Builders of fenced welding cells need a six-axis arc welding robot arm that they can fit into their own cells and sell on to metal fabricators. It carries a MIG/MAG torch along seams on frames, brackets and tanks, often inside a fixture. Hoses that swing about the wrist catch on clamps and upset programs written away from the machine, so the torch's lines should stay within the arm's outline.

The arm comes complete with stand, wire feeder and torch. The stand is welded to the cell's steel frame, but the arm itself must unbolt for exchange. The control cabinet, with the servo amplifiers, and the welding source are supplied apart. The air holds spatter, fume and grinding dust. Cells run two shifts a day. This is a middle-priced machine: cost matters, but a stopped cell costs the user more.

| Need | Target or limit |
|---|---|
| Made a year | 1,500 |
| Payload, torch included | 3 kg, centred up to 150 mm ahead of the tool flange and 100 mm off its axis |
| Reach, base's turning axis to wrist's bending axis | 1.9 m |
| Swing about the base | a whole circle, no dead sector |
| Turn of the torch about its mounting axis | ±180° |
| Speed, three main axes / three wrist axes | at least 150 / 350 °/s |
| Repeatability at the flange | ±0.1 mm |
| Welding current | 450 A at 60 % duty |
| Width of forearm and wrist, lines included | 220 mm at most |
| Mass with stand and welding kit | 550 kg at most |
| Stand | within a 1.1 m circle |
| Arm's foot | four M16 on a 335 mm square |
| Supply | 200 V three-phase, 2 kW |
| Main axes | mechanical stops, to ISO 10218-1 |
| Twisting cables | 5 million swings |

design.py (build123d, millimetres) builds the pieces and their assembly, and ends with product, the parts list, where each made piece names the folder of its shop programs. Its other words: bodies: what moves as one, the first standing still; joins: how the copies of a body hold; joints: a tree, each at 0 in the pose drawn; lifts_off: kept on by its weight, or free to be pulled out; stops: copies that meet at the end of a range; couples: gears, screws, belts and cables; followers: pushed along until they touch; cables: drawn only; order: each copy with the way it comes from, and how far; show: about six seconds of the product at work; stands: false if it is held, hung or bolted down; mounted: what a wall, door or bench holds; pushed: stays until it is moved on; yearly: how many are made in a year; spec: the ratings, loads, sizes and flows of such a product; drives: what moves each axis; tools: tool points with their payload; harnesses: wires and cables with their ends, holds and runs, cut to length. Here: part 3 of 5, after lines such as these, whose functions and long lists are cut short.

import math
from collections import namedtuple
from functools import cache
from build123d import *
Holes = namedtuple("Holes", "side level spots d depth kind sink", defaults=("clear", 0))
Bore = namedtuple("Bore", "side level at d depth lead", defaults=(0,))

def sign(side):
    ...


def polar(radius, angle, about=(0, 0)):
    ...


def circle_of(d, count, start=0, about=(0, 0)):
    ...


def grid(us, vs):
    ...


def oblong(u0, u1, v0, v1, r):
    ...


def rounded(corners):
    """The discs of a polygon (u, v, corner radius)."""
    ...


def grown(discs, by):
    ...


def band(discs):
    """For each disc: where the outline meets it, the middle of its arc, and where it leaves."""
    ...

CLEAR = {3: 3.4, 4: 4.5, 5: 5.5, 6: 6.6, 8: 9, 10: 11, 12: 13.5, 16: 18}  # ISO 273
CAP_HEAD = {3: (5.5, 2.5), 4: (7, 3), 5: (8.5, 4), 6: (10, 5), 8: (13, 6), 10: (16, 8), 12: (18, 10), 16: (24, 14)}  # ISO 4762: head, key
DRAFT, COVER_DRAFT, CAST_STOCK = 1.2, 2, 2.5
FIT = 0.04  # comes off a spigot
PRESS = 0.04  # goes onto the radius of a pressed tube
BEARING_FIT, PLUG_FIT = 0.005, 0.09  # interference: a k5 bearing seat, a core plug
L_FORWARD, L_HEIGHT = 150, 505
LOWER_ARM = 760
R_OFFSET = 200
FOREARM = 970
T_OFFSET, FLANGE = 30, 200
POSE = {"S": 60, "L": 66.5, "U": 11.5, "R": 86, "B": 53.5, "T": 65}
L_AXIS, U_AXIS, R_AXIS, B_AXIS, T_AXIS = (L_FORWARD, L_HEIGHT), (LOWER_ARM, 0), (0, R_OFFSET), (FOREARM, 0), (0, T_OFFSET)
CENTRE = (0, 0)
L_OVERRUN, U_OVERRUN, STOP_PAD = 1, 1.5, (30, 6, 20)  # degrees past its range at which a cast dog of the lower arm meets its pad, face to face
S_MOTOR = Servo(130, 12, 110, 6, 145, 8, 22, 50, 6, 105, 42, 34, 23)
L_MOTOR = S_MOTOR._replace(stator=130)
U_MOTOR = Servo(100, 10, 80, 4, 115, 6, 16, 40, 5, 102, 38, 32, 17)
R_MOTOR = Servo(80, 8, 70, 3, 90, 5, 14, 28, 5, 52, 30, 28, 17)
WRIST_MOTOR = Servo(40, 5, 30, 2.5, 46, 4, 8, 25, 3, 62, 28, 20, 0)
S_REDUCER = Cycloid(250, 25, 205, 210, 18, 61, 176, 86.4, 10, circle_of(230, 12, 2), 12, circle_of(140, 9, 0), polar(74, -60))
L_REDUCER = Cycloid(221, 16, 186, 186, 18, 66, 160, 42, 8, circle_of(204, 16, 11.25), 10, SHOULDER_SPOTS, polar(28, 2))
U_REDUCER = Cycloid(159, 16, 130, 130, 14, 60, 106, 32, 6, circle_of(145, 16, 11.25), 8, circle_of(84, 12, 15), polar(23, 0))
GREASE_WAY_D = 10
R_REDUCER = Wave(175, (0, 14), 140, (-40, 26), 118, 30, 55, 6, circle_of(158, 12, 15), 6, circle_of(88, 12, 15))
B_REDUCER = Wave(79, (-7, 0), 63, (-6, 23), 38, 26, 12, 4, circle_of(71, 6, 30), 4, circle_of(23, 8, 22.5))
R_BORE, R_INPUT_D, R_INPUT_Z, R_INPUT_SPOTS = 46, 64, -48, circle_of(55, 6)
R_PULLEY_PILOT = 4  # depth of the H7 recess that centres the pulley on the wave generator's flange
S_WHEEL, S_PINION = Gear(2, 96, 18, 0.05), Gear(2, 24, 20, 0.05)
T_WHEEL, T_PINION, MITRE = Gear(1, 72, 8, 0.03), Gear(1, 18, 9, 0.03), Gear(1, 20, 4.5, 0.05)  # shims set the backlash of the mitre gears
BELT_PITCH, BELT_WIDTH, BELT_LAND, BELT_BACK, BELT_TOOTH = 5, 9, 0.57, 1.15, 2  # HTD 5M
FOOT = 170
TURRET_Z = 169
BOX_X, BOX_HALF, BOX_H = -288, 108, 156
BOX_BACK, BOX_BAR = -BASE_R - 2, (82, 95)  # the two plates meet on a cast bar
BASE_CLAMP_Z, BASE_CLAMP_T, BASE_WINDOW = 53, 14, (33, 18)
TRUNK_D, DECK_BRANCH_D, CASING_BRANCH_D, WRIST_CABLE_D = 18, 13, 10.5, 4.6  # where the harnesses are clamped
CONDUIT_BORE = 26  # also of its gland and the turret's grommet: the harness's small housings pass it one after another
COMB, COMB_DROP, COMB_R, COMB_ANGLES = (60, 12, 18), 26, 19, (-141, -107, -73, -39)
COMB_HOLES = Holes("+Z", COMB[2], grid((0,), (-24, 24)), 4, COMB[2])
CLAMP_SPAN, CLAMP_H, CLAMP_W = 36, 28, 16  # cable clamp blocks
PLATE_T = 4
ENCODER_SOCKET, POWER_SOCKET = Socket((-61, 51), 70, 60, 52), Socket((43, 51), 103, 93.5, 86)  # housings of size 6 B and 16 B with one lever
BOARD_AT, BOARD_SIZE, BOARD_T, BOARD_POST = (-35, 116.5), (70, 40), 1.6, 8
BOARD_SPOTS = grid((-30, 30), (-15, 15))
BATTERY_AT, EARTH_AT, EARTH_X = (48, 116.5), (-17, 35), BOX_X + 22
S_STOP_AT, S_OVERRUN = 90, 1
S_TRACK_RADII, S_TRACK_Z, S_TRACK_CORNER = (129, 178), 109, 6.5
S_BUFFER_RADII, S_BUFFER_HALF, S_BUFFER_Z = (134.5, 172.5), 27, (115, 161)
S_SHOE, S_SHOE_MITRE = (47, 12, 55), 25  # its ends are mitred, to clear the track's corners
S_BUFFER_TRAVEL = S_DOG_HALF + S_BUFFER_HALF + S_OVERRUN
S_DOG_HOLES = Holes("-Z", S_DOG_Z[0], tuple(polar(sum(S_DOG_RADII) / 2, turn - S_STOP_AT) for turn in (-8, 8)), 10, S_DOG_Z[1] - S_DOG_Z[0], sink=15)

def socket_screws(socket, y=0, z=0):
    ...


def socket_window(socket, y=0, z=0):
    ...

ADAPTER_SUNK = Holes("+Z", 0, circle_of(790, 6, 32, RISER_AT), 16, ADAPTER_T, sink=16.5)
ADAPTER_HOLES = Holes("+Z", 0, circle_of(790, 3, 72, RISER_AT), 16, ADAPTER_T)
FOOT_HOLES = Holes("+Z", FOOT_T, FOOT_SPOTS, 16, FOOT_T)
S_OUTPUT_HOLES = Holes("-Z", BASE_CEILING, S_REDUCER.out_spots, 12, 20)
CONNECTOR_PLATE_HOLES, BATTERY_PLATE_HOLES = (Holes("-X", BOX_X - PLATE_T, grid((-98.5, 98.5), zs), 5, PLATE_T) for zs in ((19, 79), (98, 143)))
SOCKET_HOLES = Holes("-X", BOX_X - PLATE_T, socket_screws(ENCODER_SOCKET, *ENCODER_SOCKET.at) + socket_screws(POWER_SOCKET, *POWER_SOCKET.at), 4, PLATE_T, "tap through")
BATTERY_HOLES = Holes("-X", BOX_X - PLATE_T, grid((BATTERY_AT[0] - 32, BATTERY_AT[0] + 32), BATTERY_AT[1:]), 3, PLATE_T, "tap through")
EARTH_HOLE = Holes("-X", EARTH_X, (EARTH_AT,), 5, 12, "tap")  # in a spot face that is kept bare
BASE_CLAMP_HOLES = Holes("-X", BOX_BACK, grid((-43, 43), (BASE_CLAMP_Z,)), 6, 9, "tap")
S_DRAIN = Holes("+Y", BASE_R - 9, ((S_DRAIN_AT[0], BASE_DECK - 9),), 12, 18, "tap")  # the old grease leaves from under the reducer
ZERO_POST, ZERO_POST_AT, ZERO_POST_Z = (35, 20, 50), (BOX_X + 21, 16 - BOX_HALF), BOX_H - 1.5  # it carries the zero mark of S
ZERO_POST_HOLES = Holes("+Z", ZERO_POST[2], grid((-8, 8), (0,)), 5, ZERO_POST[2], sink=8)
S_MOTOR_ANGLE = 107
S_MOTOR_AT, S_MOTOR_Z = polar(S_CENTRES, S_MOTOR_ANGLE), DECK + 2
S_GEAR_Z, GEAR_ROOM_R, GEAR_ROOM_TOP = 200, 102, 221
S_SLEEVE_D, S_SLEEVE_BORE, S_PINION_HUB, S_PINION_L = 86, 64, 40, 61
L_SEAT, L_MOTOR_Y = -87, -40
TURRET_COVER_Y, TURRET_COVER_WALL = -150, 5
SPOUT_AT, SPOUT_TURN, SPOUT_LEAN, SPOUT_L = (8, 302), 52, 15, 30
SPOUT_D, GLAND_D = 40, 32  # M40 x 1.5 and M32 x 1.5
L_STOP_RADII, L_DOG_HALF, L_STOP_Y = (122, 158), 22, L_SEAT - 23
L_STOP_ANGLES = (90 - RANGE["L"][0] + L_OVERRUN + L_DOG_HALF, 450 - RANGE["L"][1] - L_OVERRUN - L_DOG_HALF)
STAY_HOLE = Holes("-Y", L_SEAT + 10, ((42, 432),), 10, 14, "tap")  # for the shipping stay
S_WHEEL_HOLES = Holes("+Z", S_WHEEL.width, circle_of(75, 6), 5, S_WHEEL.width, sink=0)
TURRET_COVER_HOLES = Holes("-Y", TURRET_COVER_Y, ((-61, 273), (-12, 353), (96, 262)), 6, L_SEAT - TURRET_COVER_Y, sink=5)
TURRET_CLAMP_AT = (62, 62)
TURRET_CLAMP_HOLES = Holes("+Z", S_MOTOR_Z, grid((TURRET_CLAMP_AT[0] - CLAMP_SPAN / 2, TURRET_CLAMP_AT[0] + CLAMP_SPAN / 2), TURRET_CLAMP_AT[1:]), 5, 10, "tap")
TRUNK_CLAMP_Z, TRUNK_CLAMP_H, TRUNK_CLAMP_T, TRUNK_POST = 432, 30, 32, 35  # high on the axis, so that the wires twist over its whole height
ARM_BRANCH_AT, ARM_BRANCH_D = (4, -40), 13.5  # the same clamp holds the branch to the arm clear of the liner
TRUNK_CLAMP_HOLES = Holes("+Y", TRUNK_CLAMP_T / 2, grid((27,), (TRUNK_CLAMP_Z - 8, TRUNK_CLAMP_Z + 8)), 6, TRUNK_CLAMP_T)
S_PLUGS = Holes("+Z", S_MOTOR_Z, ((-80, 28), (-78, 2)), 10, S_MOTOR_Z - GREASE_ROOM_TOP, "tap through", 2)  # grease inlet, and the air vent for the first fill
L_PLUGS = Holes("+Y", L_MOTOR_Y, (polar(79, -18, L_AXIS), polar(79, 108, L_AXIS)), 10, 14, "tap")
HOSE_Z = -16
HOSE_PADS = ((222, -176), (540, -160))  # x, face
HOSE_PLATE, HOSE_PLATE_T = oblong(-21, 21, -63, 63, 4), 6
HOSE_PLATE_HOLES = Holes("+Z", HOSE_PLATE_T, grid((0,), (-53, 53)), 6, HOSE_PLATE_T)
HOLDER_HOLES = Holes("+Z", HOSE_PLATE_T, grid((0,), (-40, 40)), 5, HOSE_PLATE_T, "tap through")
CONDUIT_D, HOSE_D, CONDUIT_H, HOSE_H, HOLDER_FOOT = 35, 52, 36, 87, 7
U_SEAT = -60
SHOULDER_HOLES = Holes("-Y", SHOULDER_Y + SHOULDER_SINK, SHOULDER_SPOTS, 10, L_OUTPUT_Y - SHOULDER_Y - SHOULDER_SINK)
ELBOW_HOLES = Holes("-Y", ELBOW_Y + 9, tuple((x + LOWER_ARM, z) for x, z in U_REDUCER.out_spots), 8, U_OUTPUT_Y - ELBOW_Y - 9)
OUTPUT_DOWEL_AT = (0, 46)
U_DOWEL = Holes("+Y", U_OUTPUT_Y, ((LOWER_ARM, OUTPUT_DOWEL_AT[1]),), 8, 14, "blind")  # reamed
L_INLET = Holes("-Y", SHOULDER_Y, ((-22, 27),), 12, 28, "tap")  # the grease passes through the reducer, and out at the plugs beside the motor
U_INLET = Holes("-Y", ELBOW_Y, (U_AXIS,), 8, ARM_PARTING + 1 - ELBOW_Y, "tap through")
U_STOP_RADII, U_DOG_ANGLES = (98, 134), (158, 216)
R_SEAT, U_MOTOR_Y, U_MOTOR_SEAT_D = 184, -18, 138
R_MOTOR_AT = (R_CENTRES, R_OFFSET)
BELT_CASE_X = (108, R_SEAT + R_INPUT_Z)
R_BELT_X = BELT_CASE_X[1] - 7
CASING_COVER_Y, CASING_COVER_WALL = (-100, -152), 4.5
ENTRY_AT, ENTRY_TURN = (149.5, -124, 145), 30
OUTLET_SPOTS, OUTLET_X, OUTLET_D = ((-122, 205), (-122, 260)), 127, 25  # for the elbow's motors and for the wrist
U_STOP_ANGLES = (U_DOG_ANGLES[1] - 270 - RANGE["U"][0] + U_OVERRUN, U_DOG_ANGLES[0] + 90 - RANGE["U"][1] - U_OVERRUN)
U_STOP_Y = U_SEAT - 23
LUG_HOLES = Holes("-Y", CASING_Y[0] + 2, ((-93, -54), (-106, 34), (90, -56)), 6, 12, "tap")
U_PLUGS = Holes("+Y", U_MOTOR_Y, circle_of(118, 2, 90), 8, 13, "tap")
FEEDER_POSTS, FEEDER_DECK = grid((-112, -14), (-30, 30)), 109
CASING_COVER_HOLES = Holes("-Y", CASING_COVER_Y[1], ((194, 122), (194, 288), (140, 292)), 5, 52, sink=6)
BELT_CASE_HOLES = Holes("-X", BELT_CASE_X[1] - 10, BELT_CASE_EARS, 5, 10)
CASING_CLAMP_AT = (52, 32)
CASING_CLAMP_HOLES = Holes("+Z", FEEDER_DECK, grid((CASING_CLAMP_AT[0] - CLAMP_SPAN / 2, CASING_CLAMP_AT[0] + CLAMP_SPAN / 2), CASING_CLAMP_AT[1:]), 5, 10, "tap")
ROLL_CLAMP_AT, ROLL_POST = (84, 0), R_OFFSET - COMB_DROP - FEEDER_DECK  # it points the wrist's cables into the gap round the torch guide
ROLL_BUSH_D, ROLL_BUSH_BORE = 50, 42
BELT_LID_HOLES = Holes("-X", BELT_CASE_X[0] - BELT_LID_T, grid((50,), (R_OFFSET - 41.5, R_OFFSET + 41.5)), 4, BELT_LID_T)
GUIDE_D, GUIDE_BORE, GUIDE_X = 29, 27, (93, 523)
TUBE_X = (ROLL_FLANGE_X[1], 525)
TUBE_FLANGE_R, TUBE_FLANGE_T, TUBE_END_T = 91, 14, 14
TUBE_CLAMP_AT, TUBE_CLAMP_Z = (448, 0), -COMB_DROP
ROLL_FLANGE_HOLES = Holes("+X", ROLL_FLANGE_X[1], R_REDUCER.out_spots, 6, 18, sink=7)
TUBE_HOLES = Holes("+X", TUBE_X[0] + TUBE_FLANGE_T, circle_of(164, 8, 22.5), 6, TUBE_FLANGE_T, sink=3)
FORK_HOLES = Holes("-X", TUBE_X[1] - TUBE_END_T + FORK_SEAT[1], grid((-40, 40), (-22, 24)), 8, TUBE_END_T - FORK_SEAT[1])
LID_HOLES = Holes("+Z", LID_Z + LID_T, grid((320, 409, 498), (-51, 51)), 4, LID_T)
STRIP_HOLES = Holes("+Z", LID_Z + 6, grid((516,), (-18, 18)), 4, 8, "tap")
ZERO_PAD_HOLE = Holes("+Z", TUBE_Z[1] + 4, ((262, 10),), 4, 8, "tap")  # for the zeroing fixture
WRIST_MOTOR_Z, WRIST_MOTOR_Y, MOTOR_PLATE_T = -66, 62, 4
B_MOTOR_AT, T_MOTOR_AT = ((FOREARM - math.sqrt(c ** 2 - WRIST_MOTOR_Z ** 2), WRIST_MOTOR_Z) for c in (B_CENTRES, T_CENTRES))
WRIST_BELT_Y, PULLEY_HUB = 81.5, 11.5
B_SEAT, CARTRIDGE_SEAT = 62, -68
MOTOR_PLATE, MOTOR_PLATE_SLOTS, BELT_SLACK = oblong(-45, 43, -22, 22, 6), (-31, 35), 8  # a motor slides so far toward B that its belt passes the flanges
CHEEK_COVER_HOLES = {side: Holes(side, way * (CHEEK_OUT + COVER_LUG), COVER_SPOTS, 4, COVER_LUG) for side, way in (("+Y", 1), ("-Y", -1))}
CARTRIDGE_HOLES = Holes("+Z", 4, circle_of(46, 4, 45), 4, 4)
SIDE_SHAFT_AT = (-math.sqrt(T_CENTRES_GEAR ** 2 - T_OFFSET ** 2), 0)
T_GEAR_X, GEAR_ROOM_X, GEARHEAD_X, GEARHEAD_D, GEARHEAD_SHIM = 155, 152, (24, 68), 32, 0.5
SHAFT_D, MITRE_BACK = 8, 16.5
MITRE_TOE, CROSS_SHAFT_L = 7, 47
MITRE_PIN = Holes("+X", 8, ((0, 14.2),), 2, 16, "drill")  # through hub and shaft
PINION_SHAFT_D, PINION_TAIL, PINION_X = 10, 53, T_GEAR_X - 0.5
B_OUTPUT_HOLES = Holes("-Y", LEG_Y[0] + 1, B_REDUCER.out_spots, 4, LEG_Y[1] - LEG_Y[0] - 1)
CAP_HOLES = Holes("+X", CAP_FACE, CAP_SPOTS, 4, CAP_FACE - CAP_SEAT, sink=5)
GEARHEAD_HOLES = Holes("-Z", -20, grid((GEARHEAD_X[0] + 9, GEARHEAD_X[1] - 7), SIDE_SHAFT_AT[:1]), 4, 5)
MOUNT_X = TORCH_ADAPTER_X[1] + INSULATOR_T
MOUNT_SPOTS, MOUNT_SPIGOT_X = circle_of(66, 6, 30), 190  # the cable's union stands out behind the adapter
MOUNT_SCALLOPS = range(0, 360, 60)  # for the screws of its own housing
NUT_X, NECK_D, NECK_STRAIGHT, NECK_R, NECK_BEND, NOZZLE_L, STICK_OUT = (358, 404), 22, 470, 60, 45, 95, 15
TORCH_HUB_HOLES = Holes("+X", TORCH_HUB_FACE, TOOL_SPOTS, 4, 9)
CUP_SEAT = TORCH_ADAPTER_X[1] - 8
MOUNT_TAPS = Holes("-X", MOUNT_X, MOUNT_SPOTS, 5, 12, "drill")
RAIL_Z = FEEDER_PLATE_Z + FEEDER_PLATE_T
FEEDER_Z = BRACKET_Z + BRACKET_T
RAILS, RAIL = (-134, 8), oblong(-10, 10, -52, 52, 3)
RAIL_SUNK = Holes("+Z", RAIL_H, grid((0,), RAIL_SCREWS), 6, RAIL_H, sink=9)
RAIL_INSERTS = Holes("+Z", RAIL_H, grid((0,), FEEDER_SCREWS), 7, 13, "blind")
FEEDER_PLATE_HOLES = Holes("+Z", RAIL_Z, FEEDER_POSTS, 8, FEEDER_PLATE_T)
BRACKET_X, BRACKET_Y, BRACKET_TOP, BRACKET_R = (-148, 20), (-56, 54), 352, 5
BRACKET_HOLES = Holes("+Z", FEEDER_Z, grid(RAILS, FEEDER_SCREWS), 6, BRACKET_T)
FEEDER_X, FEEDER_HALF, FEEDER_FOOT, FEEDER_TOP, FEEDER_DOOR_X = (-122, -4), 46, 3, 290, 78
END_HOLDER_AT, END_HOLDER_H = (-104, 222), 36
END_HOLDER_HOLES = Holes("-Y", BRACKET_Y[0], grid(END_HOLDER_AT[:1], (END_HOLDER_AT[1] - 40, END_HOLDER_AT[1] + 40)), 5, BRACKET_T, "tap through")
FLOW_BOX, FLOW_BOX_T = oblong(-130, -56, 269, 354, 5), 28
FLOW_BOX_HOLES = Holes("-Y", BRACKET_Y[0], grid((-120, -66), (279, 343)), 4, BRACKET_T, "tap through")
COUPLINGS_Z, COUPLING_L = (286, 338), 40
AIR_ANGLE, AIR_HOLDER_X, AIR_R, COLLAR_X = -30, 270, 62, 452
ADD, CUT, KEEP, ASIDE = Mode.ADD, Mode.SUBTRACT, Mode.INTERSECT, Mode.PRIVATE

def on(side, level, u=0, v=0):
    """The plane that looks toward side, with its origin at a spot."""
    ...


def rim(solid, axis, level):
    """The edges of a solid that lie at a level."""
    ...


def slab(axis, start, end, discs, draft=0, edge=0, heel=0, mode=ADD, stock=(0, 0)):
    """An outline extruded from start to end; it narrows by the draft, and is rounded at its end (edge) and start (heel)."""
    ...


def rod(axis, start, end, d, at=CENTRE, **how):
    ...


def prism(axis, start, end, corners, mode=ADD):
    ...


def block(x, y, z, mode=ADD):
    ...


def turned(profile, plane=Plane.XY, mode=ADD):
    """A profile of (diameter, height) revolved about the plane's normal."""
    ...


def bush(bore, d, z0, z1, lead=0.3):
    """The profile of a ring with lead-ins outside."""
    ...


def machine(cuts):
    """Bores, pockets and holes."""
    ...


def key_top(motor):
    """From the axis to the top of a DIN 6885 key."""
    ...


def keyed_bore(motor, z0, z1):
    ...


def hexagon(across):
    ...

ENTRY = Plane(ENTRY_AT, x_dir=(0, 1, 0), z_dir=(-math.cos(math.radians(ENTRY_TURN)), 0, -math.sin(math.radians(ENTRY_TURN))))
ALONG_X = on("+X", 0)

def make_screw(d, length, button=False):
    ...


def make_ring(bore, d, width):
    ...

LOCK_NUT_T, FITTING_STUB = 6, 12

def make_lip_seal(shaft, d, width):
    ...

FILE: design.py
def make_pin(d, length):
    with BuildPart() as pin:
        turned(bush(0, d, 0, length, d / 10))
    return pin.part


def make_insert():
    with BuildPart() as insert:
        rod("Z", -12, 0, RAIL_INSERTS.d)
        Hole(BRACKET_HOLES.d / 2)
    return insert.part


def make_square_plug():
    with BuildPart() as plug:
        slab("Z", 0, 5, oblong(-8, 8, -8, 8, 1), edge=0.5)
        rod("Z", -12, 0, L_INLET.d)
    return plug.part


def make_core_plug():
    with BuildPart() as plug:
        turned([(0, 0), (31, 0), (32 + PLUG_FIT, -0.5), (32 + PLUG_FIT, -5), (30, -5), (30, -1), (0, -1)])
    return plug.part


@cache
def make_standoff(d, length, across, stud):
    with BuildPart() as post:
        prism("Z", 0, length, hexagon(across))
        rod("Z", -stud, 0, d)
        rod("Z", length / 4, length, d, mode=CUT)
    return post.part


@cache
def make_eye_bolt():
    with BuildPart() as eye:  # DIN 580 M12
        turned([(0, -20.5), (12, -20.5), (12, 0), (30, 0), (30, 4), (16, 10), (0, 10)])
        with Locations((0, 0, 27)):
            Torus(21, 6, rotation=(90, 0, 0))
    return eye.part


@cache
def make_stop_pad():
    with BuildPart() as pad:
        Box(*STOP_PAD, align=(Align.CENTER, Align.CENTER, Align.MAX))
    return pad.part


# ================================================================ bought: servo motors (flange face on z = 0)
def motor_levels(motor):
    return -motor.stator, -motor.stator - motor.brake, -motor.stator - motor.brake - motor.encoder


def socket_mouths(motor):
    """Where the power and the encoder plug go in."""
    stator, brake, end = motor_levels(motor)
    reach = motor.square / 2 + (14 if motor.socket else 3)
    return (reach, 0, stator + 18), (reach, 0, (brake + end) / 2)


def motor_socket(motor, mouth):
    if motor.socket:
        rod("X", motor.square / 4, mouth[0], motor.socket, mouth[1:])
        slab("X", motor.square / 4, motor.square / 2 + 3, oblong(-13, 13, mouth[2] - 13, mouth[2] + 13, 3))
    else:
        block((10, mouth[0]), (-6.5, 6.5), (mouth[2] - 5, mouth[2] + 5))


def rotor_profile(motor, play):
    stator, brake, end = motor_levels(motor)
    shaft, steps = motor.shaft + 0.2 * play, []
    for d, low, high in ((0.45, end + 8, end + 10), (0.65, brake + 6, brake + 10), (0.55, stator + 8, -motor.plate - 5)):  # code disc, brake disc, magnets
        d = d * motor.square + 2 * play
        steps += [(shaft, low - play), (d, low - play), (d, high + play), (shaft, high + play)]
    return [(0, end + 8 - play), *steps[1:], (shaft, motor.shaft_l - 0.5), (shaft - 1, motor.shaft_l), (0, motor.shaft_l)]


@cache
def make_motor_stator(motor):
    a = motor.square / 2
    b = (motor.circle / 2 - CAP_HEAD[motor.screw][0] / 2 - 1) * math.sqrt(2) - a
    with BuildPart() as stator:
        slab("Z", -motor.plate, 0, oblong(-a, a, -a, a, a / 12))
        with PolarLocations(motor.circle / 2, 4 if motor.socket else 2, 45):
            Hole(CLEAR[motor.screw] / 2)
        rod("Z", 0, motor.pilot_h, motor.pilot)
        prism("Z", -motor.stator, -motor.plate, [(a, -b), (a, b), (b, a), (-b, a), (-a, b), (-a, -b), (-b, -a), (b, -a)])
        motor_socket(motor, socket_mouths(motor)[0])
        turned(rotor_profile(motor, 0.4), mode=CUT)
    return stator.part


@cache
def make_motor_brake(motor):
    top, bottom, _ = motor_levels(motor)
    d, step = 0.92 * motor.square, motor.brake / 9
    fins = [p for k in range(1, 9, 2) for p in ((d, bottom + k * step), (0.93 * d, bottom + k * step), (0.93 * d, bottom + (k + 1) * step), (d, bottom + (k + 1) * step))]
    with BuildPart() as brake:
        turned([(0, bottom), (d, bottom), *fins, (d, top), (0, top)])
        turned(rotor_profile(motor, 0.4), mode=CUT)
    return brake.part


@cache
def make_motor_encoder(motor):
    with BuildPart() as encoder:
        rod("Z", *motor_levels(motor)[1:], 0.76 * motor.square, edge=3)
        motor_socket(motor, socket_mouths(motor)[1])
        turned(rotor_profile(motor, 0.4), mode=CUT)
    return encoder.part


def shaft_end_hole(motor):
    return Holes("+Z", motor.shaft_l, (CENTRE,), 5, 14, "drill")


@cache
def make_motor_rotor(motor):
    with BuildPart() as rotor:
        turned(rotor_profile(motor, 0))
        block((0, key_top(motor)), (-motor.key / 2, motor.key / 2), (0.4 * motor.shaft_l, motor.shaft_l - 2))
        if motor.socket:
            machine([shaft_end_hole(motor)])
    return rotor.part


# ================================================================ bought: reducers (flange seat on z = 0, output toward +z)
MAIN_BEARING_W = 14


def main_bearing_levels(unit):
    return 1 - unit.spigot_l, unit.height - 30


def make_cycloid_case(unit):
    rear, front = main_bearing_levels(unit)
    seat, pins, top = unit.body - 12, unit.output + 6, unit.height - 6
    with BuildPart() as case:
        turned([(seat, -unit.spigot_l), (unit.spigot - 2, -unit.spigot_l), (unit.spigot, 1 - unit.spigot_l), (unit.spigot, 0), (unit.flange, 0), (unit.flange, unit.flange_t),
                (unit.body, unit.flange_t), (unit.body, top), (seat, top), (seat, front), (pins, front), (pins, rear + MAIN_BEARING_W), (seat, rear + MAIN_BEARING_W)])
        machine([Holes("+Z", unit.flange_t, unit.case_spots, unit.screw, unit.flange_t)])
    return case.part


def make_main_bearing(unit):
    return make_ring(unit.output + 0.08, unit.body - 12, MAIN_BEARING_W)


def make_reducer_seal(unit):
    return make_lip_seal(unit.output, unit.body - 12, 8)


S_SLEEVE_END = TURRET_Z - S_GEAR_Z - 3


def make_cycloid_carrier(unit):
    rear, front = main_bearing_levels(unit)
    low, high, out = rear + MAIN_BEARING_W + 0.05, front - 0.05, unit.output
    middle = (low + high) / 2
    discs = [(out, low), (out + 5, low), (out + 5, middle - 0.5), (out - 20, middle - 0.5), (out - 20, middle + 0.5), (out + 5, middle + 0.5), (out + 5, high), (out, high)]
    inside = [(S_SLEEVE_BORE, unit.height), (S_SLEEVE_BORE, 30.2), (96, 30.2), (96, 19.8), (unit.bore, 19.8)] if unit is S_REDUCER else [(0, unit.height), (0, unit.height - 4), (unit.bore, unit.height - 4)]
    with BuildPart() as carrier:
        turned([(unit.bore, rear), (out, rear), *discs, (out, unit.height - 0.5), (out - 1, unit.height), *inside])
        machine([Holes("+Z", unit.height, unit.out_spots, unit.out_screw, 2 * unit.out_screw, "drill"), Holes("+Z", unit.height, (unit.grease_way,), GREASE_WAY_D, unit.height - rear, "drill")])
        if unit is not S_REDUCER:
            machine([Holes("+Z", unit.height, (OUTPUT_DOWEL_AT,), U_DOWEL.d, 12, "drill")])
    return carrier.part


def make_s_input_sleeve():
    with BuildPart() as sleeve:
        turned([(S_SLEEVE_BORE, S_SLEEVE_END), (S_SLEEVE_D, S_SLEEVE_END), (S_SLEEVE_D, 20), (95, 20), (95, 30), (S_SLEEVE_BORE, 30)])
        machine([Holes("-Z", S_SLEEVE_END, S_WHEEL_HOLES.spots, 5, 12, "drill")])
    return sleeve.part


def input_gear_hole(motor):
    """For the screw that draws the gear onto the motor's shaft."""
    return Holes("+Z", motor.shaft_l + 55, (CENTRE,), 5, 55, sink=5)


def make_input_gear(unit, motor):
    tip = input_gear_hole(motor).level
    with BuildPart() as gear:
        turned([(0, 12), (unit.bore - 2, 12), (unit.bore - 2, motor.shaft_l + 4), (motor.shaft, motor.shaft_l + 10), (motor.shaft, tip), (0, tip)])
        keyed_bore(motor, 12, motor.shaft_l)
        machine([input_gear_hole(motor)])
    return gear.part


def wave_output_profile(unit, play):
    low, race, d = unit.height / 3 - play, unit.height * 0.7, unit.output + 2 * play
    return [(0, low), (d, low), (d, race - 4), (d + 8, race), (d, race + 4), (d, unit.height), (0, unit.height)]


def wave_input_profile(unit, play):
    d, generator = unit.shaft + 2 * play, 0.7 * unit.body + 2 * play
    top = unit.height + 1 if unit is R_REDUCER else unit.height / 3 - 0.3
    return [(0, unit.body_z[0] - 0.4), (d, unit.body_z[0] - 0.4), (d, -2 - play), (generator, -2 - play), (generator, 5 + play), (d, 5 + play), (d, top + 5 * play), (0, top + 5 * play)]


def make_wave_housing(unit):
    with BuildPart() as housing:
        turned(bush(0, unit.body, *unit.body_z, 0.8))
        rod("Z", *unit.flange_z, unit.flange)
        machine([Holes("+Z", unit.flange_z[1], unit.case_spots, unit.screw, unit.flange_z[1] - unit.flange_z[0])])
        turned(wave_output_profile(unit, 0.2), mode=CUT)
        turned(wave_input_profile(unit, 0.2), mode=CUT)
        Hole(unit.shaft / 2 + 0.2)
    return housing.part


def make_wave_output(unit):
    with BuildPart() as output:
        turned(wave_output_profile(unit, 0))
        machine([Holes("+Z", unit.height, unit.out_spots, unit.out_screw, 2 * unit.out_screw, "drill")])
        if unit is R_REDUCER:
            Hole(unit.shaft / 2 + 0.45)
    return output.part


def make_r_wave_generator():
    with BuildPart() as shaft:
        turned(wave_input_profile(R_REDUCER, 0))
        rod("Z", R_INPUT_Z, R_REDUCER.body_z[0] - 0.4, R_INPUT_D - FIT / 2)
        Hole(R_BORE / 2)
        machine([Holes("-Z", R_INPUT_Z, R_INPUT_SPOTS, 4, 7.5, "drill")])
    return shaft.part


def make_b_wave_generator():
    with BuildPart() as shaft:
        turned(wave_input_profile(B_REDUCER, 0))
        rod("Z", -25, 0, SHAFT_D)
        block((0, key_top(WRIST_MOTOR)), (-1.5, 1.5), (-23, -10))
    return shaft.part


GEARHEAD_STAGES = (GEARHEAD_X[0] + 13, GEARHEAD_X[0] + 20, PINION_TAIL - 1)
GEARHEAD_TAPS = Holes("-Y", -GEARHEAD_D / 2, tuple((0, x) for x, _ in GEARHEAD_HOLES.spots), GEARHEAD_HOLES.d, 7, "drill")


def make_gearhead_housing():
    (back, front), (first, _, last) = GEARHEAD_X, GEARHEAD_STAGES
    with BuildPart() as housing:
        turned([*bush(16.1, GEARHEAD_D, back, front, 1), (16.1, last), (26, last), (26, first), (16.1, first)])
        machine([GEARHEAD_TAPS])
    return housing.part


def make_gearhead_input():
    first, middle, _ = GEARHEAD_STAGES
    with BuildPart() as sun:
        turned([(0, MITRE_TOE), (SHAFT_D - 1, MITRE_TOE), (SHAFT_D, MITRE_TOE + 0.5), (SHAFT_D, MITRE_BACK), (16, MITRE_BACK), (16, first + 0.1), (25, first + 0.1), (25, middle), (0, middle)])
        machine([MITRE_PIN])
    return sun.part


def make_gearhead_output():
    _, middle, last = GEARHEAD_STAGES
    with BuildPart() as carrier:
        turned([(0, middle + 0.2), (25, middle + 0.2), (25, last - 0.1), (16, last - 0.1), (16, GEARHEAD_X[1]), (0, GEARHEAD_X[1])])
        keyed_bore(WRIST_MOTOR, last, GEARHEAD_X[1])
    return carrier.part


@cache
def make_mitre_gear():
    """The cones' apex is the origin."""
    cone, lean = MITRE.module * MITRE.teeth / math.sqrt(2), math.sqrt(0.5)
    toe = 1 - MITRE.width / cone
    flank = [(-1.5, 0.95), (-0.5, 0.9), (0, 0.785), (0.5, 0.6), (1, 0.365)]  # height over the pitch cone, half thickness
    heel = [Vector((cone + h) * lean, way * (t - MITRE.backlash / 2), (cone - h) * lean) for way in (1, -1) for h, t in flank[::way]]
    tooth = Solid.make_loft([Wire.make_polygon(heel), Wire.make_polygon([p * toe for p in heel])], ruled=True)
    root_d, root_z = 2 * (cone - 1.25) * lean, (cone + 1.25) * lean
    with BuildPart() as gear:
        turned([(SHAFT_D, root_z * (toe - 0.02)), (root_d * (toe - 0.02), root_z * (toe - 0.02)), (root_d * 1.02, root_z * 1.02), (16, 12), (16, MITRE_BACK), (SHAFT_D, MITRE_BACK)])
        with PolarLocations(0, MITRE.teeth):
            add(tooth)
        machine([MITRE_PIN])
    return gear.part


# ================================================================ bought: belts and pulleys (belt's middle on z = 0)
def pulley_r(count):
    return count * BELT_PITCH / (2 * math.pi) - BELT_LAND


def pulley_screw(count):
    """The set screw's hole, in a gap between two teeth."""
    return Holes("-X", -pulley_r(count), (CENTRE,), 3, pulley_r(count), "drill")


@cache
def make_pulley(count, motor=None, flanged=True):
    r, half = pulley_r(count), BELT_WIDTH / 2 + 0.5
    with BuildPart() as pulley:
        with BuildSketch(Plane.XY.offset(-half)):
            Circle(r)
            with PolarLocations(r - 0.6, count):
                Circle(1.6, mode=CUT)
        extrude(amount=2 * half)
        for way in (-1, 1) * flanged:
            rod("Z", way * half, way * (half + 1), 2 * r + 5)
        if not flanged:  # lead-in for the belt
            turned([(2 * r - 1, half), (2 * r + 1, half), (2 * r + 1, half - 1)], mode=CUT)
        if motor:
            rod("Z", -PULLEY_HUB, 0, motor.shaft + 10)
            keyed_bore(motor, -PULLEY_HUB, half + 1)
            machine([pulley_screw(count)])
        else:
            rod("Z", 0, half + 2 + R_PULLEY_PILOT, R_INPUT_D + 8)
            Hole(R_BORE / 2)
            machine([Bore("+Z", half + 2 + R_PULLEY_PILOT, CENTRE, R_INPUT_D, R_PULLEY_PILOT, 0.5), Holes("+Z", half + 2, R_INPUT_SPOTS, 4, 2 * half + 3)])
    return pulley.part


def make_belt(driven, driving, centres):
    inside = [(0, 0, pulley_r(driven)), (centres, 0, pulley_r(driving))]
    first, second = band(inside)
    with BuildPart() as belt:
        slab("Z", -BELT_WIDTH / 2, BELT_WIDTH / 2, grown(inside, BELT_LAND + BELT_BACK))
        slab("Z", -BELT_WIDTH / 2, BELT_WIDTH / 2, inside, mode=CUT)
        for start, end in ((Vector(first[2]), Vector(second[0])), (Vector(second[2]), Vector(first[0]))):  # teeth on the free spans only
            span = Plane(start, x_dir=end - start, z_dir=(0, 0, 1))
            add([span * prism("Z", -BELT_WIDTH / 2, BELT_WIDTH / 2, [(s - 1.6, -0.3), (s + 1.6, -0.3), (s + 0.9, BELT_TOOTH), (s - 0.9, BELT_TOOTH)], ASIDE)
                 for s in range(15, int((end - start).length) - 13, BELT_PITCH)])
    return belt.part


# ================================================================ bought: what holds the cables
@cache
def make_cable_clamp(bore):
    with BuildPart() as clamp:
        slab("Z", 0, 8, oblong(-24, 24, -CLAMP_W / 2, CLAMP_W / 2, 4))
        slab("Y", -CLAMP_W / 2, CLAMP_W / 2, oblong(-12.5, 12.5, 0, CLAMP_H, 6))
        rod("Y", -CLAMP_W, CLAMP_W, bore, (0, CLAMP_H / 2), mode=CUT)
        machine([Holes("+Z", 8, grid((-CLAMP_SPAN / 2, CLAMP_SPAN / 2), (0,)), 5, 8)])
    return clamp.part


def make_trunk_clamp():
    half, ends = TRUNK_CLAMP_T / 2, (TRUNK_CLAMP_Z - TRUNK_CLAMP_H / 2, TRUNK_CLAMP_Z + TRUNK_CLAMP_H / 2)
    with BuildPart() as clamp:
        slab("Z", *ends, oblong(-18, 36, -half, half, 4))
        slab("Z", *ends, [(0, 0, 14), (*ARM_BRANCH_AT, 11)])
        for at, d in ((CENTRE, TRUNK_D), (ARM_BRANCH_AT, ARM_BRANCH_D)):
            rod("Z", TRUNK_CLAMP_Z - TRUNK_CLAMP_H, TRUNK_CLAMP_Z + TRUNK_CLAMP_H, d, at, mode=CUT)
            fillet(clamp.edges(Select.LAST).filter_by(GeomType.CIRCLE), 3)
        machine([TRUNK_CLAMP_HOLES])
    return clamp.part


@cache
def comb_way(angle, skew=0):
    return Pos(0, 0, COMB_DROP) * Rot(angle, 0, 0) * Pos(0, COMB_R, 0) * Rot(0, -skew, 0)


def make_cable_comb(skew=0):
    length, width, height = COMB
    with BuildPart() as comb:
        slab("Z", 0, height, oblong(-width / 2, width / 2, -length / 2, length / 2, 2))
        rod("X", -width, width, GUIDE_D + 2, (0, COMB_DROP), mode=CUT)
        add([comb_way(angle, skew) * rod("X", -width, width, WRIST_CABLE_D, mode=ASIDE) for angle in COMB_ANGLES], mode=CUT)
        machine([COMB_HOLES])
    return comb.part

def make_entry_frame():
    with BuildPart() as frame:
        slab("Z", 0, BASE_CLAMP_T, oblong(-51, 51, -20.5, 20.5, 6))
        Hole(TRUNK_D / 2)
        machine([Holes("+Z", BASE_CLAMP_T, tuple((y, 0) for y, _ in BASE_CLAMP_HOLES.spots), BASE_CLAMP_HOLES.d, BASE_CLAMP_T)])
    return frame.part


def make_roll_bush():
    with BuildPart() as mouth:
        rod("Z", -9, 0, ROLL_BUSH_D + PLUG_FIT)
        rod("Z", 0, 3, ROLL_BUSH_D + 12)
        Hole(ROLL_BUSH_BORE / 2)
        for level, radius in ((3, 8), (-9, 2)):
            fillet(min(rim(mouth.part, "Z", level), key=lambda edge: edge.length), radius)
    return mouth.part


def make_grommet(hole, height, bore, ways=(CENTRE,)):
    barbs = [point for z in (-9, -6, -3) for point in ((hole - 1, z), (hole + 1, z + 2.4), (hole + 1, z + 2.8))]
    with BuildPart() as grommet:
        turned([(0, -9), *barbs, (hole - 1, 0), (hole + 6, 0), (hole + 6, height - 1), (hole + 4, height), (0, height)])
        with Locations(*ways):
            Hole(bore / 2)
    return grommet.part


def make_conduit_gland():
    with BuildPart() as gland:
        turned([(CONDUIT_BORE, -FITTING_STUB), (GLAND_D, -FITTING_STUB), (GLAND_D, 0), (44, 0), (44, 17), (42, 18), (CONDUIT_D, 18), (CONDUIT_D, 2), (CONDUIT_BORE, 1)])
    return gland.part


SPOUT_NOSE = Pos(0, 0, 9) * Rot(0, SPOUT_LEAN, 0)


def make_conduit_elbow():
    with BuildPart() as elbow:
        with Locations(SPOUT_NOSE):
            Sphere(25)
        turned(bush(0, 48, 0, SPOUT_L, 1), Plane(SPOUT_NOSE))
        for y in (-25, 25):  # ears and screws of its strain relief
            turned([(0, 4), (9, 4), (9, SPOUT_L - 2), (7, SPOUT_L - 2), (7, SPOUT_L + 3), (0, SPOUT_L + 3)], Plane(SPOUT_NOSE * Pos(0, y, 0)))
        split(bisect_by=Plane.XY)
        rod("Z", -FITTING_STUB, 0, SPOUT_D)
        with Locations(SPOUT_NOSE):
            Sphere(17, mode=CUT)
        rod("Z", -FITTING_STUB, 9, 32, mode=CUT)
        turned([(0, 0), (32, 0), (32, 14), (CONDUIT_D, 14), (CONDUIT_D, SPOUT_L), (0, SPOUT_L)], Plane(SPOUT_NOSE), CUT)
    return elbow.part


def holder_ring(height, tilt=0):
    return Pos(0, 0, height) * Rot(0, -tilt, 0)


def make_hose_holder(tilt, *rings):
    """A hinged holder; each ring is (height, bore)."""
    with BuildPart() as holder:
        slab("Z", 0, HOLDER_FOOT, oblong(-17, 17, -46, 46, 5))
        block((-11, 11), (-21, 21), (0, rings[-1][0]))
        for height, bore in rings:
            with Locations(holder_ring(height, tilt)):
                turned([(0, -18), (bore + 15, -18), (bore + 15, -13), (bore + 12, -13), (bore + 12, 13), (bore + 15, 13), (bore + 15, 18), (0, 18)], ALONG_X)
        for y in (-30, 30):  # hinge and latch
            with Locations(holder_ring(rings[-1][0], tilt)):
                slab("X", -12, 12, oblong(y - 5, y + 5, -11, 11, 3))
        for height, bore in rings:
            with Locations(holder_ring(height, tilt)):
                rod("X", -40, 40, bore, mode=CUT)
        machine([Holes("+Z", HOLDER_FOOT, HOLDER_HOLES.spots, 5, HOLDER_FOOT)])
    return holder.part


def make_base_socket(size):
    flange, body, window = size.screws / 2 + 5, size.body / 2, grown(socket_window(size), -0.5)
    with BuildPart() as socket:
        slab("Z", 0, 4, oblong(-flange, flange, -21.5, 21.5, 4))
        slab("Z", 0, 29, oblong(-body, body, -21, 21, 5))
        rod("X", -body - 4, body + 4, 7, (0, 18))  # pegs for the lever, which swings over the long side
        slab("Z", 16, 29, window, mode=CUT)
        slab("Z", 0, -14, window)
        with Locations((0, 0, 16)), GridLocations(size.window / 8, 4.6, 7, 6):
            Box(2.5, 2.5, 12, mode=CUT)
        machine([Holes("+Z", 4, socket_screws(size), 4, 4)])
    return socket.part


def make_battery_pack():
    with BuildPart() as pack:
        slab("Z", 0, 2, oblong(-36, 36, -6, 6, 3))
        slab("X", -27, 27, oblong(-16, 16, 0, 17, 5))
        machine([Holes("+Z", 2, grid((-32, 32), (0,)), 3, 2)])
    return pack.part


# ================================================================ bought: feeder and torch
FEEDER_INLETS = {"wire": (0, R_OFFSET), "current": (72, 192), "control": (-20, 232), "gas": (22, 262), "air": (-2, 270)}
FEEDER_WATER = ((-24, FEEDER_TOP - 16), (24, FEEDER_TOP - 16))
FEEDER_AIR, FEEDER_OUTLET_X, INLET_L = (12, 240), 36, 14


def make_wire_feeder():
    back, front = FEEDER_X
    with BuildPart() as feeder:
        slab("Z", FEEDER_Z, FEEDER_Z + FEEDER_FOOT, oblong(RAILS[0] - 9, RAILS[1] + 9, -45, 45, 5))
        slab("Y", 2 - FEEDER_HALF, FEEDER_HALF - 2, oblong(back, front, FEEDER_Z + 2, FEEDER_TOP, 6))
        for way in (-1, 1):  # side doors
            slab("Y", way * (FEEDER_HALF - 2), way * FEEDER_HALF, rounded([(back + 4, 186, 4), (FEEDER_DOOR_X - 4, 186, 4), (FEEDER_DOOR_X, 279, 4), (-45, 297, 8), (back + 4, 286, 4)]))
        rod("Y", 0, 128, 62, (-66, 242), edge=6)  # feed motor
        slab("X", back, back + 24, [(FEEDER_HALF - 8, FEEDER_INLETS["current"][1], 13), (*FEEDER_INLETS["current"], 13)])  # current terminal
        turned([(0, front), (32, front), (32, 22), (26, 26), (26, FEEDER_OUTLET_X), (0, FEEDER_OUTLET_X)], on("+X", 0, *R_AXIS))
        for where in FEEDER_INLETS.values():
            rod("X", back - INLET_L, back, 16, where)
        for where in (*FEEDER_WATER, FEEDER_AIR):
            rod("X", front, front + INLET_L, 14, where)
        machine([BRACKET_HOLES._replace(level=FEEDER_Z + FEEDER_FOOT)])
    return feeder.part


FLOW_Y = BRACKET_Y[0] - FLOW_BOX_T / 2
FLOW_BOX_SCREWS = FLOW_BOX_HOLES._replace(level=BRACKET_Y[0] - FLOW_BOX_T, depth=FLOW_BOX_T, kind="clear", sink=3)
FLOW_BOX_ENDS = (("-X", FLOW_BOX[0][0] - 5), ("+X", FLOW_BOX[1][0] + 5))


def make_flow_switch():
    with BuildPart() as box:
        slab("Y", BRACKET_Y[0], BRACKET_Y[0] - FLOW_BOX_T, FLOW_BOX, edge=2)
        turned([(0, 0), (7, 0), (7, 8), (11, 8), (11, 34), (0, 34)], on(*FLOW_BOX_ENDS[0], FLOW_Y, sum(COUPLINGS_Z) / 2))  # setting screw
        machine([FLOW_BOX_SCREWS, *[Holes(side, x, grid((FLOW_Y,), COUPLINGS_Z), 10, 6, "drill") for side, x in FLOW_BOX_ENDS]])
    return box.part


@cache
def make_coupling_body():
    with BuildPart() as body:
        turned([(5, -5), (10, -5), (10, 0), (13, 0), (13, 30), (10, 31), (10, COUPLING_L), (5, COUPLING_L)])
        prism("Z", 0, 11, hexagon(16))
        Hole(2.5)
    return body.part


def make_collision_mount():
    with BuildPart() as mount:
        turned([(0, MOUNT_SPIGOT_X), (26, MOUNT_SPIGOT_X), (26, MOUNT_X), (93, MOUNT_X), (93, MOUNT_X + 12), (88, 292), (84, 296), (40, 296), (40, 311), (0, 311)], ALONG_X)
        machine([MOUNT_TAPS])
        for angle in MOUNT_SCALLOPS:
            head = polar(41.5, angle)
            slab("X", MOUNT_X + 7, MOUNT_X + 42, [(*head, 5), (*polar(50, angle), 9)], edge=4, mode=CUT)
            rod("X", MOUNT_X + 7, MOUNT_X + 11, CAP_HEAD[4][0], head)
            prism("X", MOUNT_X + 8.5, MOUNT_X + 11, [(y + head[0], z + head[1]) for y, z in hexagon(CAP_HEAD[4][1])], CUT)
    return mount.part


@cache
def make_insulating_bush():
    """With its cap it shuts a screw of the mount off from the welding voltage."""
    tip = CUP_SEAT - MOUNT_X + 0.2
    with BuildPart() as insulator:
        turned([(5.2, tip), (6.9, tip), (6.9, 0), (12.8, 0), (12.8, 14), (10.4, 14), (10.4, 2), (5.2, 2)])
    return insulator.part


@cache
def make_insulating_cap():
    with BuildPart() as cap:
        turned([(0, -5), (10, -5), (10.4 + PRESS, -4.5), (10.4 + PRESS, 0), (12.8, 0), (12.8, 1.5), (0, 1.5)])
    return cap.part


def make_mount_bellows():
    with BuildPart() as bellows:
        turned([(78, 296), (84, 296), (90, 299), (84, 303), (90, 307), (84, 311), (78, 311)], ALONG_X)
    return bellows.part


def make_mount_shield():
    with BuildPart() as shield:
        rod("X", 311, NUT_X[0] - 6, 92, edge=24, heel=3)
        rod("X", 311, NUT_X[0], 42)
    return shield.part


def make_neck_nut():
    back, front = NUT_X
    with BuildPart() as nut:
        turned([(0, back), (46, back), (50, back + 2), (50, front - 8), (38, front), (NECK_D + 4, front), (NECK_D + 4, back + 10), (0, back + 10)], ALONG_X)
    return nut.part


NOZZLE = Pos(NECK_STRAIGHT, 0, NECK_R) * Rot(0, -NECK_BEND, 0) * Pos(0, 0, -NECK_R) * Rot(0, 90, 0)
AIR_INLET = Rot(AIR_ANGLE, 0, 0) * Pos(COLLAR_X, 6, 0) * Rot(0, 0, 140) * Rot(0, 90, 0)


def make_torch_neck():
    with BuildPart() as neck:
        turned([(0, NUT_X[0] + 10), (NECK_D + 4, NUT_X[0] + 10), (NECK_D + 4, 422), (NECK_D, 428), (NECK_D, COLLAR_X - 7), (32, COLLAR_X - 5), (32, COLLAR_X + 5),
                (NECK_D, COLLAR_X + 7), (NECK_D, NECK_STRAIGHT), (0, NECK_STRAIGHT)], ALONG_X)
        revolve(neck.faces().sort_by(Axis.X)[-1], Axis((NECK_STRAIGHT, 0, NECK_R), (0, -1, 0)), NECK_BEND)
        turned([(0, 0), (9, 0), (9, 22), (13, 22), (13, 44), (0, 44)], Plane(AIR_INLET))  # blow-out air
        turned([(0, 0), (12, 0), (12, NOZZLE_L - 30), (8, NOZZLE_L - 28), (6, NOZZLE_L - 2), (1.2, NOZZLE_L - 2), (1.2, NOZZLE_L + STICK_OUT), (0, NOZZLE_L + STICK_OUT)], Plane(NOZZLE))  # holder, tip, wire
    return neck.part


def make_gas_nozzle():
    with BuildPart() as nozzle:
        turned([(12, 0), (26, 0), (31, 3), (31, 38), (27, 40), (27, NOZZLE_L - 25), (19, NOZZLE_L), (16, NOZZLE_L), (22, NOZZLE_L - 25), (22, 36), (12, 36)])
    return nozzle.part


def make_air_hose_holder():
    with BuildPart() as holder:
        slab("Z", -9, 9, rounded([(MOUNT_X + 2, 40, 2), (AIR_HOLDER_X + 18, 40, 2), (AIR_HOLDER_X + 12, AIR_R + 9, 4), (AIR_HOLDER_X - 8, AIR_R + 9, 4), (AIR_HOLDER_X - 10, 55, 2), (MOUNT_X + 2, 55, 3)]))
        rod("X", MOUNT_X, 300, 8, (AIR_R, 0), mode=CUT)
        turned([(0, MOUNT_X), (93, MOUNT_X), (93, MOUNT_X + 12), (88, 292), (0, 292)], ALONG_X, CUT)
    return holder.part


# ================================================================ the links' frames
def at(frame, side, level, where=CENTRE, turn=0):
    return frame * Location(on(side, level, *where)) * Rot(0, 0, turn)


TURRET = Pos(0, 0, FOOT)
BASE = TURRET * Rot(0, 0, -POSE["S"])
ARM = TURRET * Pos(L_FORWARD, 0, L_HEIGHT) * Rot(0, POSE["L"] - 90, 0)
ELBOW = ARM * Pos(LOWER_ARM, 0, 0) * Rot(0, 90 - POSE["U"], 0)
FORE = ELBOW * Pos(0, 0, R_OFFSET) * Rot(POSE["R"], 0, 0)
HEAD = FORE * Pos(FOREARM, 0, 0) * Rot(0, -POSE["B"], 0)
TOOL = HEAD * Pos(0, 0, T_OFFSET) * Rot(POSE["T"], 0, 0)


def meshed(wheel, pinion, line, phase=0):
    """The turn at which a pinion on that line of centres meshes with its wheel."""
    return line + 180 + (line - phase) * wheel.teeth / pinion.teeth + 180 / pinion.teeth


def slope(start, end):
    return math.degrees(math.atan2(end[1] - start[1], end[0] - start[0]))


S_CASE, S_OUT = at(TURRET, "-Z", TURRET_Z), at(BASE, "-Z", TURRET_Z)
L_CASE, L_OUT = at(TURRET, "-Y", L_SEAT, L_AXIS), at(ARM, "-Y", L_SEAT)
U_CASE, U_OUT = at(ELBOW, "-Y", U_SEAT), at(ARM, "-Y", U_SEAT, U_AXIS)
R_CASE, R_OUT = at(ELBOW, "+X", R_SEAT, R_AXIS), at(FORE, "+X", R_SEAT)
B_CASE, B_OUT = at(FORE, "-Y", B_SEAT, B_AXIS), at(HEAD, "-Y", B_SEAT)
DRIVE = {"S": at(TURRET, "-Z", S_MOTOR_Z, S_MOTOR_AT, -90), "L": at(TURRET, "-Y", L_MOTOR_Y, L_AXIS, -90),
         "U": at(ELBOW, "-Y", U_MOTOR_Y), "R": at(ELBOW, "+X", BELT_CASE_X[0], R_MOTOR_AT, -90),
         "B": at(FORE, "+Y", WRIST_MOTOR_Y, B_MOTOR_AT, 180), "T": at(FORE, "-Y", -WRIST_MOTOR_Y, T_MOTOR_AT)}
MOTOR = {"S": S_MOTOR, "L": L_MOTOR, "U": U_MOTOR, "R": R_MOTOR, "B": WRIST_MOTOR, "T": WRIST_MOTOR}
S_PINION_TURN = meshed(S_WHEEL, S_PINION, S_MOTOR_ANGLE)
S_GEAR, S_PINION_AT = at(TURRET, "+Z", S_GEAR_Z), at(TURRET, "+Z", S_GEAR_Z - 1, S_MOTOR_AT, S_PINION_TURN)
CARTRIDGE_AT = at(FORE, "-Y", CARTRIDGE_SEAT, B_AXIS)
SIDE = at(HEAD, "+X", 0, SIDE_SHAFT_AT)
CROSS = at(HEAD, "-Y", SIDE_SHAFT_AT[0], turn=180 / MITRE.teeth)
PINION = SIDE * Rot(0, 0, meshed(T_WHEEL, T_PINION, slope(T_AXIS, SIDE_SHAFT_AT), POSE["T"]))
PLATE = {"B": DRIVE["B"] * Rot(0, 0, 180), "T": DRIVE["T"]}
S_BUFFER_AT = BASE * Rot(0, 0, -S_BUFFER_TRAVEL)
S_SHOES = [S_BUFFER_AT * Rot(0, 0, S_STOP_AT + way * S_BUFFER_HALF) * Pos(sum(S_TRACK_RADII) / 2, 0, S_TRACK_Z + S_SHOE[2] / 2) * Rot(turn, 0, 0) for way, turn in ((-1, 0), (1, 180))]
STOP_PADS = [at(frame, "-Y", y, about, angle) * Pos(sum(radii) / 2, back * STOP_PAD[1] / 2, 0)
             for frame, y, about, radii, angles in ((TURRET, L_STOP_Y, L_AXIS, L_STOP_RADII, L_STOP_ANGLES), (ELBOW, U_STOP_Y, CENTRE, U_STOP_RADII, U_STOP_ANGLES))
             for angle, back in zip(angles, (1, -1))]
PULLEY = {"R motor": at(ELBOW, "+X", R_BELT_X, R_MOTOR_AT, -90), "B motor": at(FORE, "+Y", WRIST_BELT_Y, B_MOTOR_AT, 180), "B driven": at(FORE, "+Y", WRIST_BELT_Y, B_AXIS),
          "T motor": at(FORE, "-Y", -WRIST_BELT_Y, T_MOTOR_AT), "T driven": at(CROSS, "+Z", WRIST_BELT_Y + SIDE_SHAFT_AT[0])}
HOSE_PLATES = [at(ARM, "-Y", y, (x, HOSE_Z)) for x, y in HOSE_PADS]
HOLDERS = [place * Pos(0, 0, HOSE_PLATE_T) for place in HOSE_PLATES]
END_HOLDER = at(ELBOW, "-Y", BRACKET_Y[0], END_HOLDER_AT)
SPOUT = at(TURRET, "-Y", TURRET_COVER_Y, SPOUT_AT, SPOUT_TURN)
WALL_GLAND = at(TURRET, "-Y", L_SEAT, SPOUT_AT)
ENTRY_GLAND = ELBOW * Location(ENTRY) * Pos(0, 0, (ENTRY_AT[1] - CASING_COVER_Y[0]) * math.tan(math.radians(COVER_DRAFT))) * Rot(0, -COVER_DRAFT, 0)
OUTLETS = [at(ELBOW, "-X", OUTLET_X, where) for where in OUTLET_SPOTS]
BASE_CLAMP = at(BASE, "-X", BOX_BACK, (0, BASE_CLAMP_Z))
TURRET_CLAMP = at(TURRET, "+Z", S_MOTOR_Z, TURRET_CLAMP_AT)
CASING_CLAMP = at(ELBOW, "+Z", FEEDER_DECK, CASING_CLAMP_AT)
ROLL_CLAMP = at(ELBOW, "+Z", FEEDER_DECK + ROLL_POST, ROLL_CLAMP_AT)
ZERO_POST_FOOT = at(BASE, "+Z", ZERO_POST_Z, ZERO_POST_AT)
TUBE_CLAMP = at(FORE, "+Z", TUBE_CLAMP_Z, TUBE_CLAMP_AT)
SLEEVE = at(FORE, "+X", TUBE_X[1] - TUBE_END_T)
SOCKETS = [at(BASE, "-X", BOX_X - PLATE_T, socket.at) for socket in (ENCODER_SOCKET, POWER_SOCKET)]
EARTH_STACK = (0.6, 1.6, 2.6)  # tops of the toothed washer, the lug and the plain washer
BOARD = at(BASE, "+X", BOX_X + BOARD_POST, BOARD_AT)
BATTERY = at(BASE, "+X", BOX_X, BATTERY_AT)
RAIL_PLACES = [at(ELBOW, "+Z", RAIL_Z, (x, 0)) for x in RAILS]
COUPLINGS = [at(ELBOW, side, x, (FLOW_Y, z)) for z in COUPLINGS_Z for side, x in FLOW_BOX_ENDS]
AIR_HOLDER = TOOL * Rot(AIR_ANGLE, 0, 0)

BLUE, RISER_BLUE, BLACK = "#2f7fe0 paint", "#1a56a0 paint", "black paint"
Screws = namedtuple("Screws", "body d length places finish button")


def screws_in(body, frames, holes, length, finish="blackened steel", lift=0, button=False):
    level = holes.level + sign(holes.side) * (lift - holes.sink)
    return Screws(body, holes.d, length, [at(f, holes.side, level, p) for f in (frames if isinstance(frames, list) else [frames]) for p in holes.spots], finish, button)


def motor_screws(body, axis, length):
    motor = MOTOR[axis]
    return screws_in(body, DRIVE[axis], Holes("-Z", -motor.plate, circle_of(motor.circle, 4 if motor.socket else 2, 45), motor.screw, 0), length)


def case_screws(body, frame, unit, side, level, length):
    return screws_in(body, frame, Holes(side, level, unit.case_spots, unit.screw, 0), length)


SLOT_SCREWS = Holes("+Z", MOTOR_PLATE_T, grid(MOTOR_PLATE_SLOTS, (0,)), 4, 0)
SCREWS = {  # all but the earth stud go in with medium thread lock, or as grease plugs with thread sealant, as do the set screws
    "Sunk adapter screw": screws_in("base", BASE, ADAPTER_SUNK, 30),
    "Adapter screw": screws_in("base", BASE, ADAPTER_HOLES, 45),
    "Foot screw": screws_in("base", BASE, FOOT_HOLES, 50, lift=3),
    "Connector plate screw": screws_in("base", BASE, CONNECTOR_PLATE_HOLES, 12, "zinc steel"),
    "Battery plate screw": screws_in("base", BASE, BATTERY_PLATE_HOLES, 12, "zinc steel"),
    "Socket screw": screws_in("base", BASE, SOCKET_HOLES, 8, "zinc steel", 4),
    "Earth stud": screws_in("base", BASE, EARTH_HOLE, 12, "zinc steel", EARTH_STACK[2]),
    "Board screw": screws_in("base", BOARD, Holes("+Z", BOARD_T, BOARD_SPOTS, 3, 0), 6, "zinc steel"),
    "Battery screw": screws_in("base", BASE, BATTERY_HOLES._replace(side="+X", level=BOX_X + 2), 6, "zinc steel"),
    "S output screw": screws_in("base", BASE, S_OUTPUT_HOLES, 40),
    "S case screw": case_screws("turret", S_CASE, S_REDUCER, "+Z", S_REDUCER.flange_t, 40),
    "S dog screw": screws_in("turret", TURRET, S_DOG_HOLES, 60),
    "S gear screw": screws_in("S input", S_GEAR, S_WHEEL_HOLES, 25),
    "S motor screw": motor_screws("turret", "S", 25),
    "S grease plug": screws_in("turret", TURRET, S_PLUGS, 12, BLUE, 1),
    "S drain plug": screws_in("base", BASE, S_DRAIN, 16, BLUE, 1.5),
    "L grease plug": screws_in("turret", TURRET, L_PLUGS, 12, BLUE, 1),
    "Shipping stay screw": screws_in("turret", TURRET, STAY_HOLE, 12, BLUE),
    "L input screw": screws_in("L rotor", DRIVE["L"], input_gear_hole(L_MOTOR), 60),
    "L case screw": case_screws("turret", L_CASE, L_REDUCER, "+Z", L_REDUCER.flange_t, 30),
    "L motor screw": motor_screws("turret", "L", 25),
    "Turret cover screw": screws_in("turret", TURRET, TURRET_COVER_HOLES, 70, BLUE),
    "Base clamp screw": screws_in("base", BASE, BASE_CLAMP_HOLES, 20, lift=BASE_CLAMP_T),
    "Trunk clip screw": screws_in("turret", TURRET, TRUNK_CLAMP_HOLES, 45),
    "Turret clamp screw": screws_in("turret", TURRET, TURRET_CLAMP_HOLES, 16, lift=8),
    "L output screw": screws_in("lower arm", ARM, SHOULDER_HOLES, 55, BLUE, 2),
    "U output screw": screws_in("lower arm", ARM, ELBOW_HOLES, 45, BLUE, 1.6),
    "U inlet plug": screws_in("lower arm", ARM, U_INLET, 12, BLUE, button=True),
    "Hose plate screw": screws_in("lower arm", HOSE_PLATES, HOSE_PLATE_HOLES, 16, "zinc steel", button=True),
    "Holder screw": screws_in("lower arm", HOSE_PLATES, HOLDER_HOLES, 12, lift=HOLDER_FOOT),
    "U case screw": case_screws("elbow", U_CASE, U_REDUCER, "+Z", U_REDUCER.flange_t, 30),
    "U motor screw": motor_screws("elbow", "U", 20),
    "U input screw": screws_in("U rotor", DRIVE["U"], input_gear_hole(U_MOTOR), 60),
    "U grease plug": screws_in("elbow", ELBOW, U_PLUGS, 12, BLUE, 1),
    "R case screw": case_screws("elbow", R_CASE, R_REDUCER, "+Z", R_REDUCER.flange_z[1], 25),
    "R pulley screw": screws_in("R input", R_CASE, Holes("-Z", R_INPUT_Z - 13, R_INPUT_SPOTS, 4, 0), 20),
    "R motor screw": motor_screws("elbow", "R", 16),
    "Belt case screw": screws_in("elbow", ELBOW, BELT_CASE_HOLES, 20, lift=1),
    "Casing cover screw": screws_in("elbow", ELBOW, CASING_COVER_HOLES, 55, BLUE),
    "Casing clamp screw": screws_in("elbow", ELBOW, CASING_CLAMP_HOLES, 16, lift=8),
    "Roll clamp screw": screws_in("elbow", ROLL_CLAMP, COMB_HOLES, 25),
    "Belt lid screw": screws_in("elbow", ELBOW, BELT_LID_HOLES, 8),
    "Lug screw": screws_in("elbow", ELBOW, LUG_HOLES, 10, BLUE),
    "Feeder plate screw": screws_in("elbow", ELBOW, FEEDER_PLATE_HOLES, 25, "zinc steel"),
    "Insulator screw": screws_in("elbow", RAIL_PLACES, RAIL_SUNK, 16, "zinc steel", 1.6, button=True),
    "Feeder screw": screws_in("elbow", ELBOW, BRACKET_HOLES, 20, "zinc steel", FEEDER_FOOT),
    "End holder screw": screws_in("elbow", ELBOW, END_HOLDER_HOLES, 12, lift=HOLDER_FOOT),
    "Flow switch screw": screws_in("elbow", ELBOW, FLOW_BOX_SCREWS, 30, "zinc steel"),
    "R output screw": screws_in("forearm", FORE, ROLL_FLANGE_HOLES, 20),
    "Tube screw": screws_in("forearm", FORE, TUBE_HOLES, 25, BLUE),
    "Fork screw": screws_in("forearm", FORE, FORK_HOLES, 30),
    "Clip screw": screws_in("forearm", TUBE_CLAMP, COMB_HOLES, 25),
    "Strip screw": screws_in("forearm", FORE, STRIP_HOLES, 6, BLUE, button=True),
    "Zero pad screw": screws_in("forearm", FORE, ZERO_PAD_HOLE, 6, BLUE, button=True),
    "Zero post screw": screws_in("base", ZERO_POST_FOOT, ZERO_POST_HOLES, 50),

    "Lid screw": screws_in("forearm", FORE, LID_HOLES, 8, BLUE),
    "B case screw": case_screws("forearm", B_CASE, B_REDUCER, "-Z", B_REDUCER.flange_z[0], 16),
    "B motor screw": motor_screws("forearm", "B", 10),
    "T motor screw": motor_screws("forearm", "T", 10),
    "B plate screw": screws_in("forearm", PLATE["B"], SLOT_SCREWS, 12),
    "T plate screw": screws_in("forearm", PLATE["T"], SLOT_SCREWS, 12),
    "Cartridge screw": screws_in("forearm", CARTRIDGE_AT, CARTRIDGE_HOLES, 12),
    "Left cover screw": screws_in("forearm", FORE, CHEEK_COVER_HOLES["+Y"], 12, BLUE),
    "Right cover screw": screws_in("forearm", FORE, CHEEK_COVER_HOLES["-Y"], 12, BLUE),
    "B output screw": screws_in("wrist", HEAD, B_OUTPUT_HOLES, 20, lift=0.5),
    "Gearhead screw": screws_in("wrist", HEAD, GEARHEAD_HOLES, 10, BLUE),
    "Wrist cap screw": screws_in("wrist", HEAD, CAP_HOLES, 25, BLUE),
    "Torch hub screw": screws_in("tool", TOOL, TORCH_HUB_HOLES, 16),
    "Mount screw": screws_in("tool", TOOL, MOUNT_TAPS._replace(level=CUP_SEAT), 25, "zinc steel", 3),
}


def screws(name):
    kind = SCREWS[name]
    return [place * make_screw(kind.d, kind.length, kind.button) for place in kind.places]
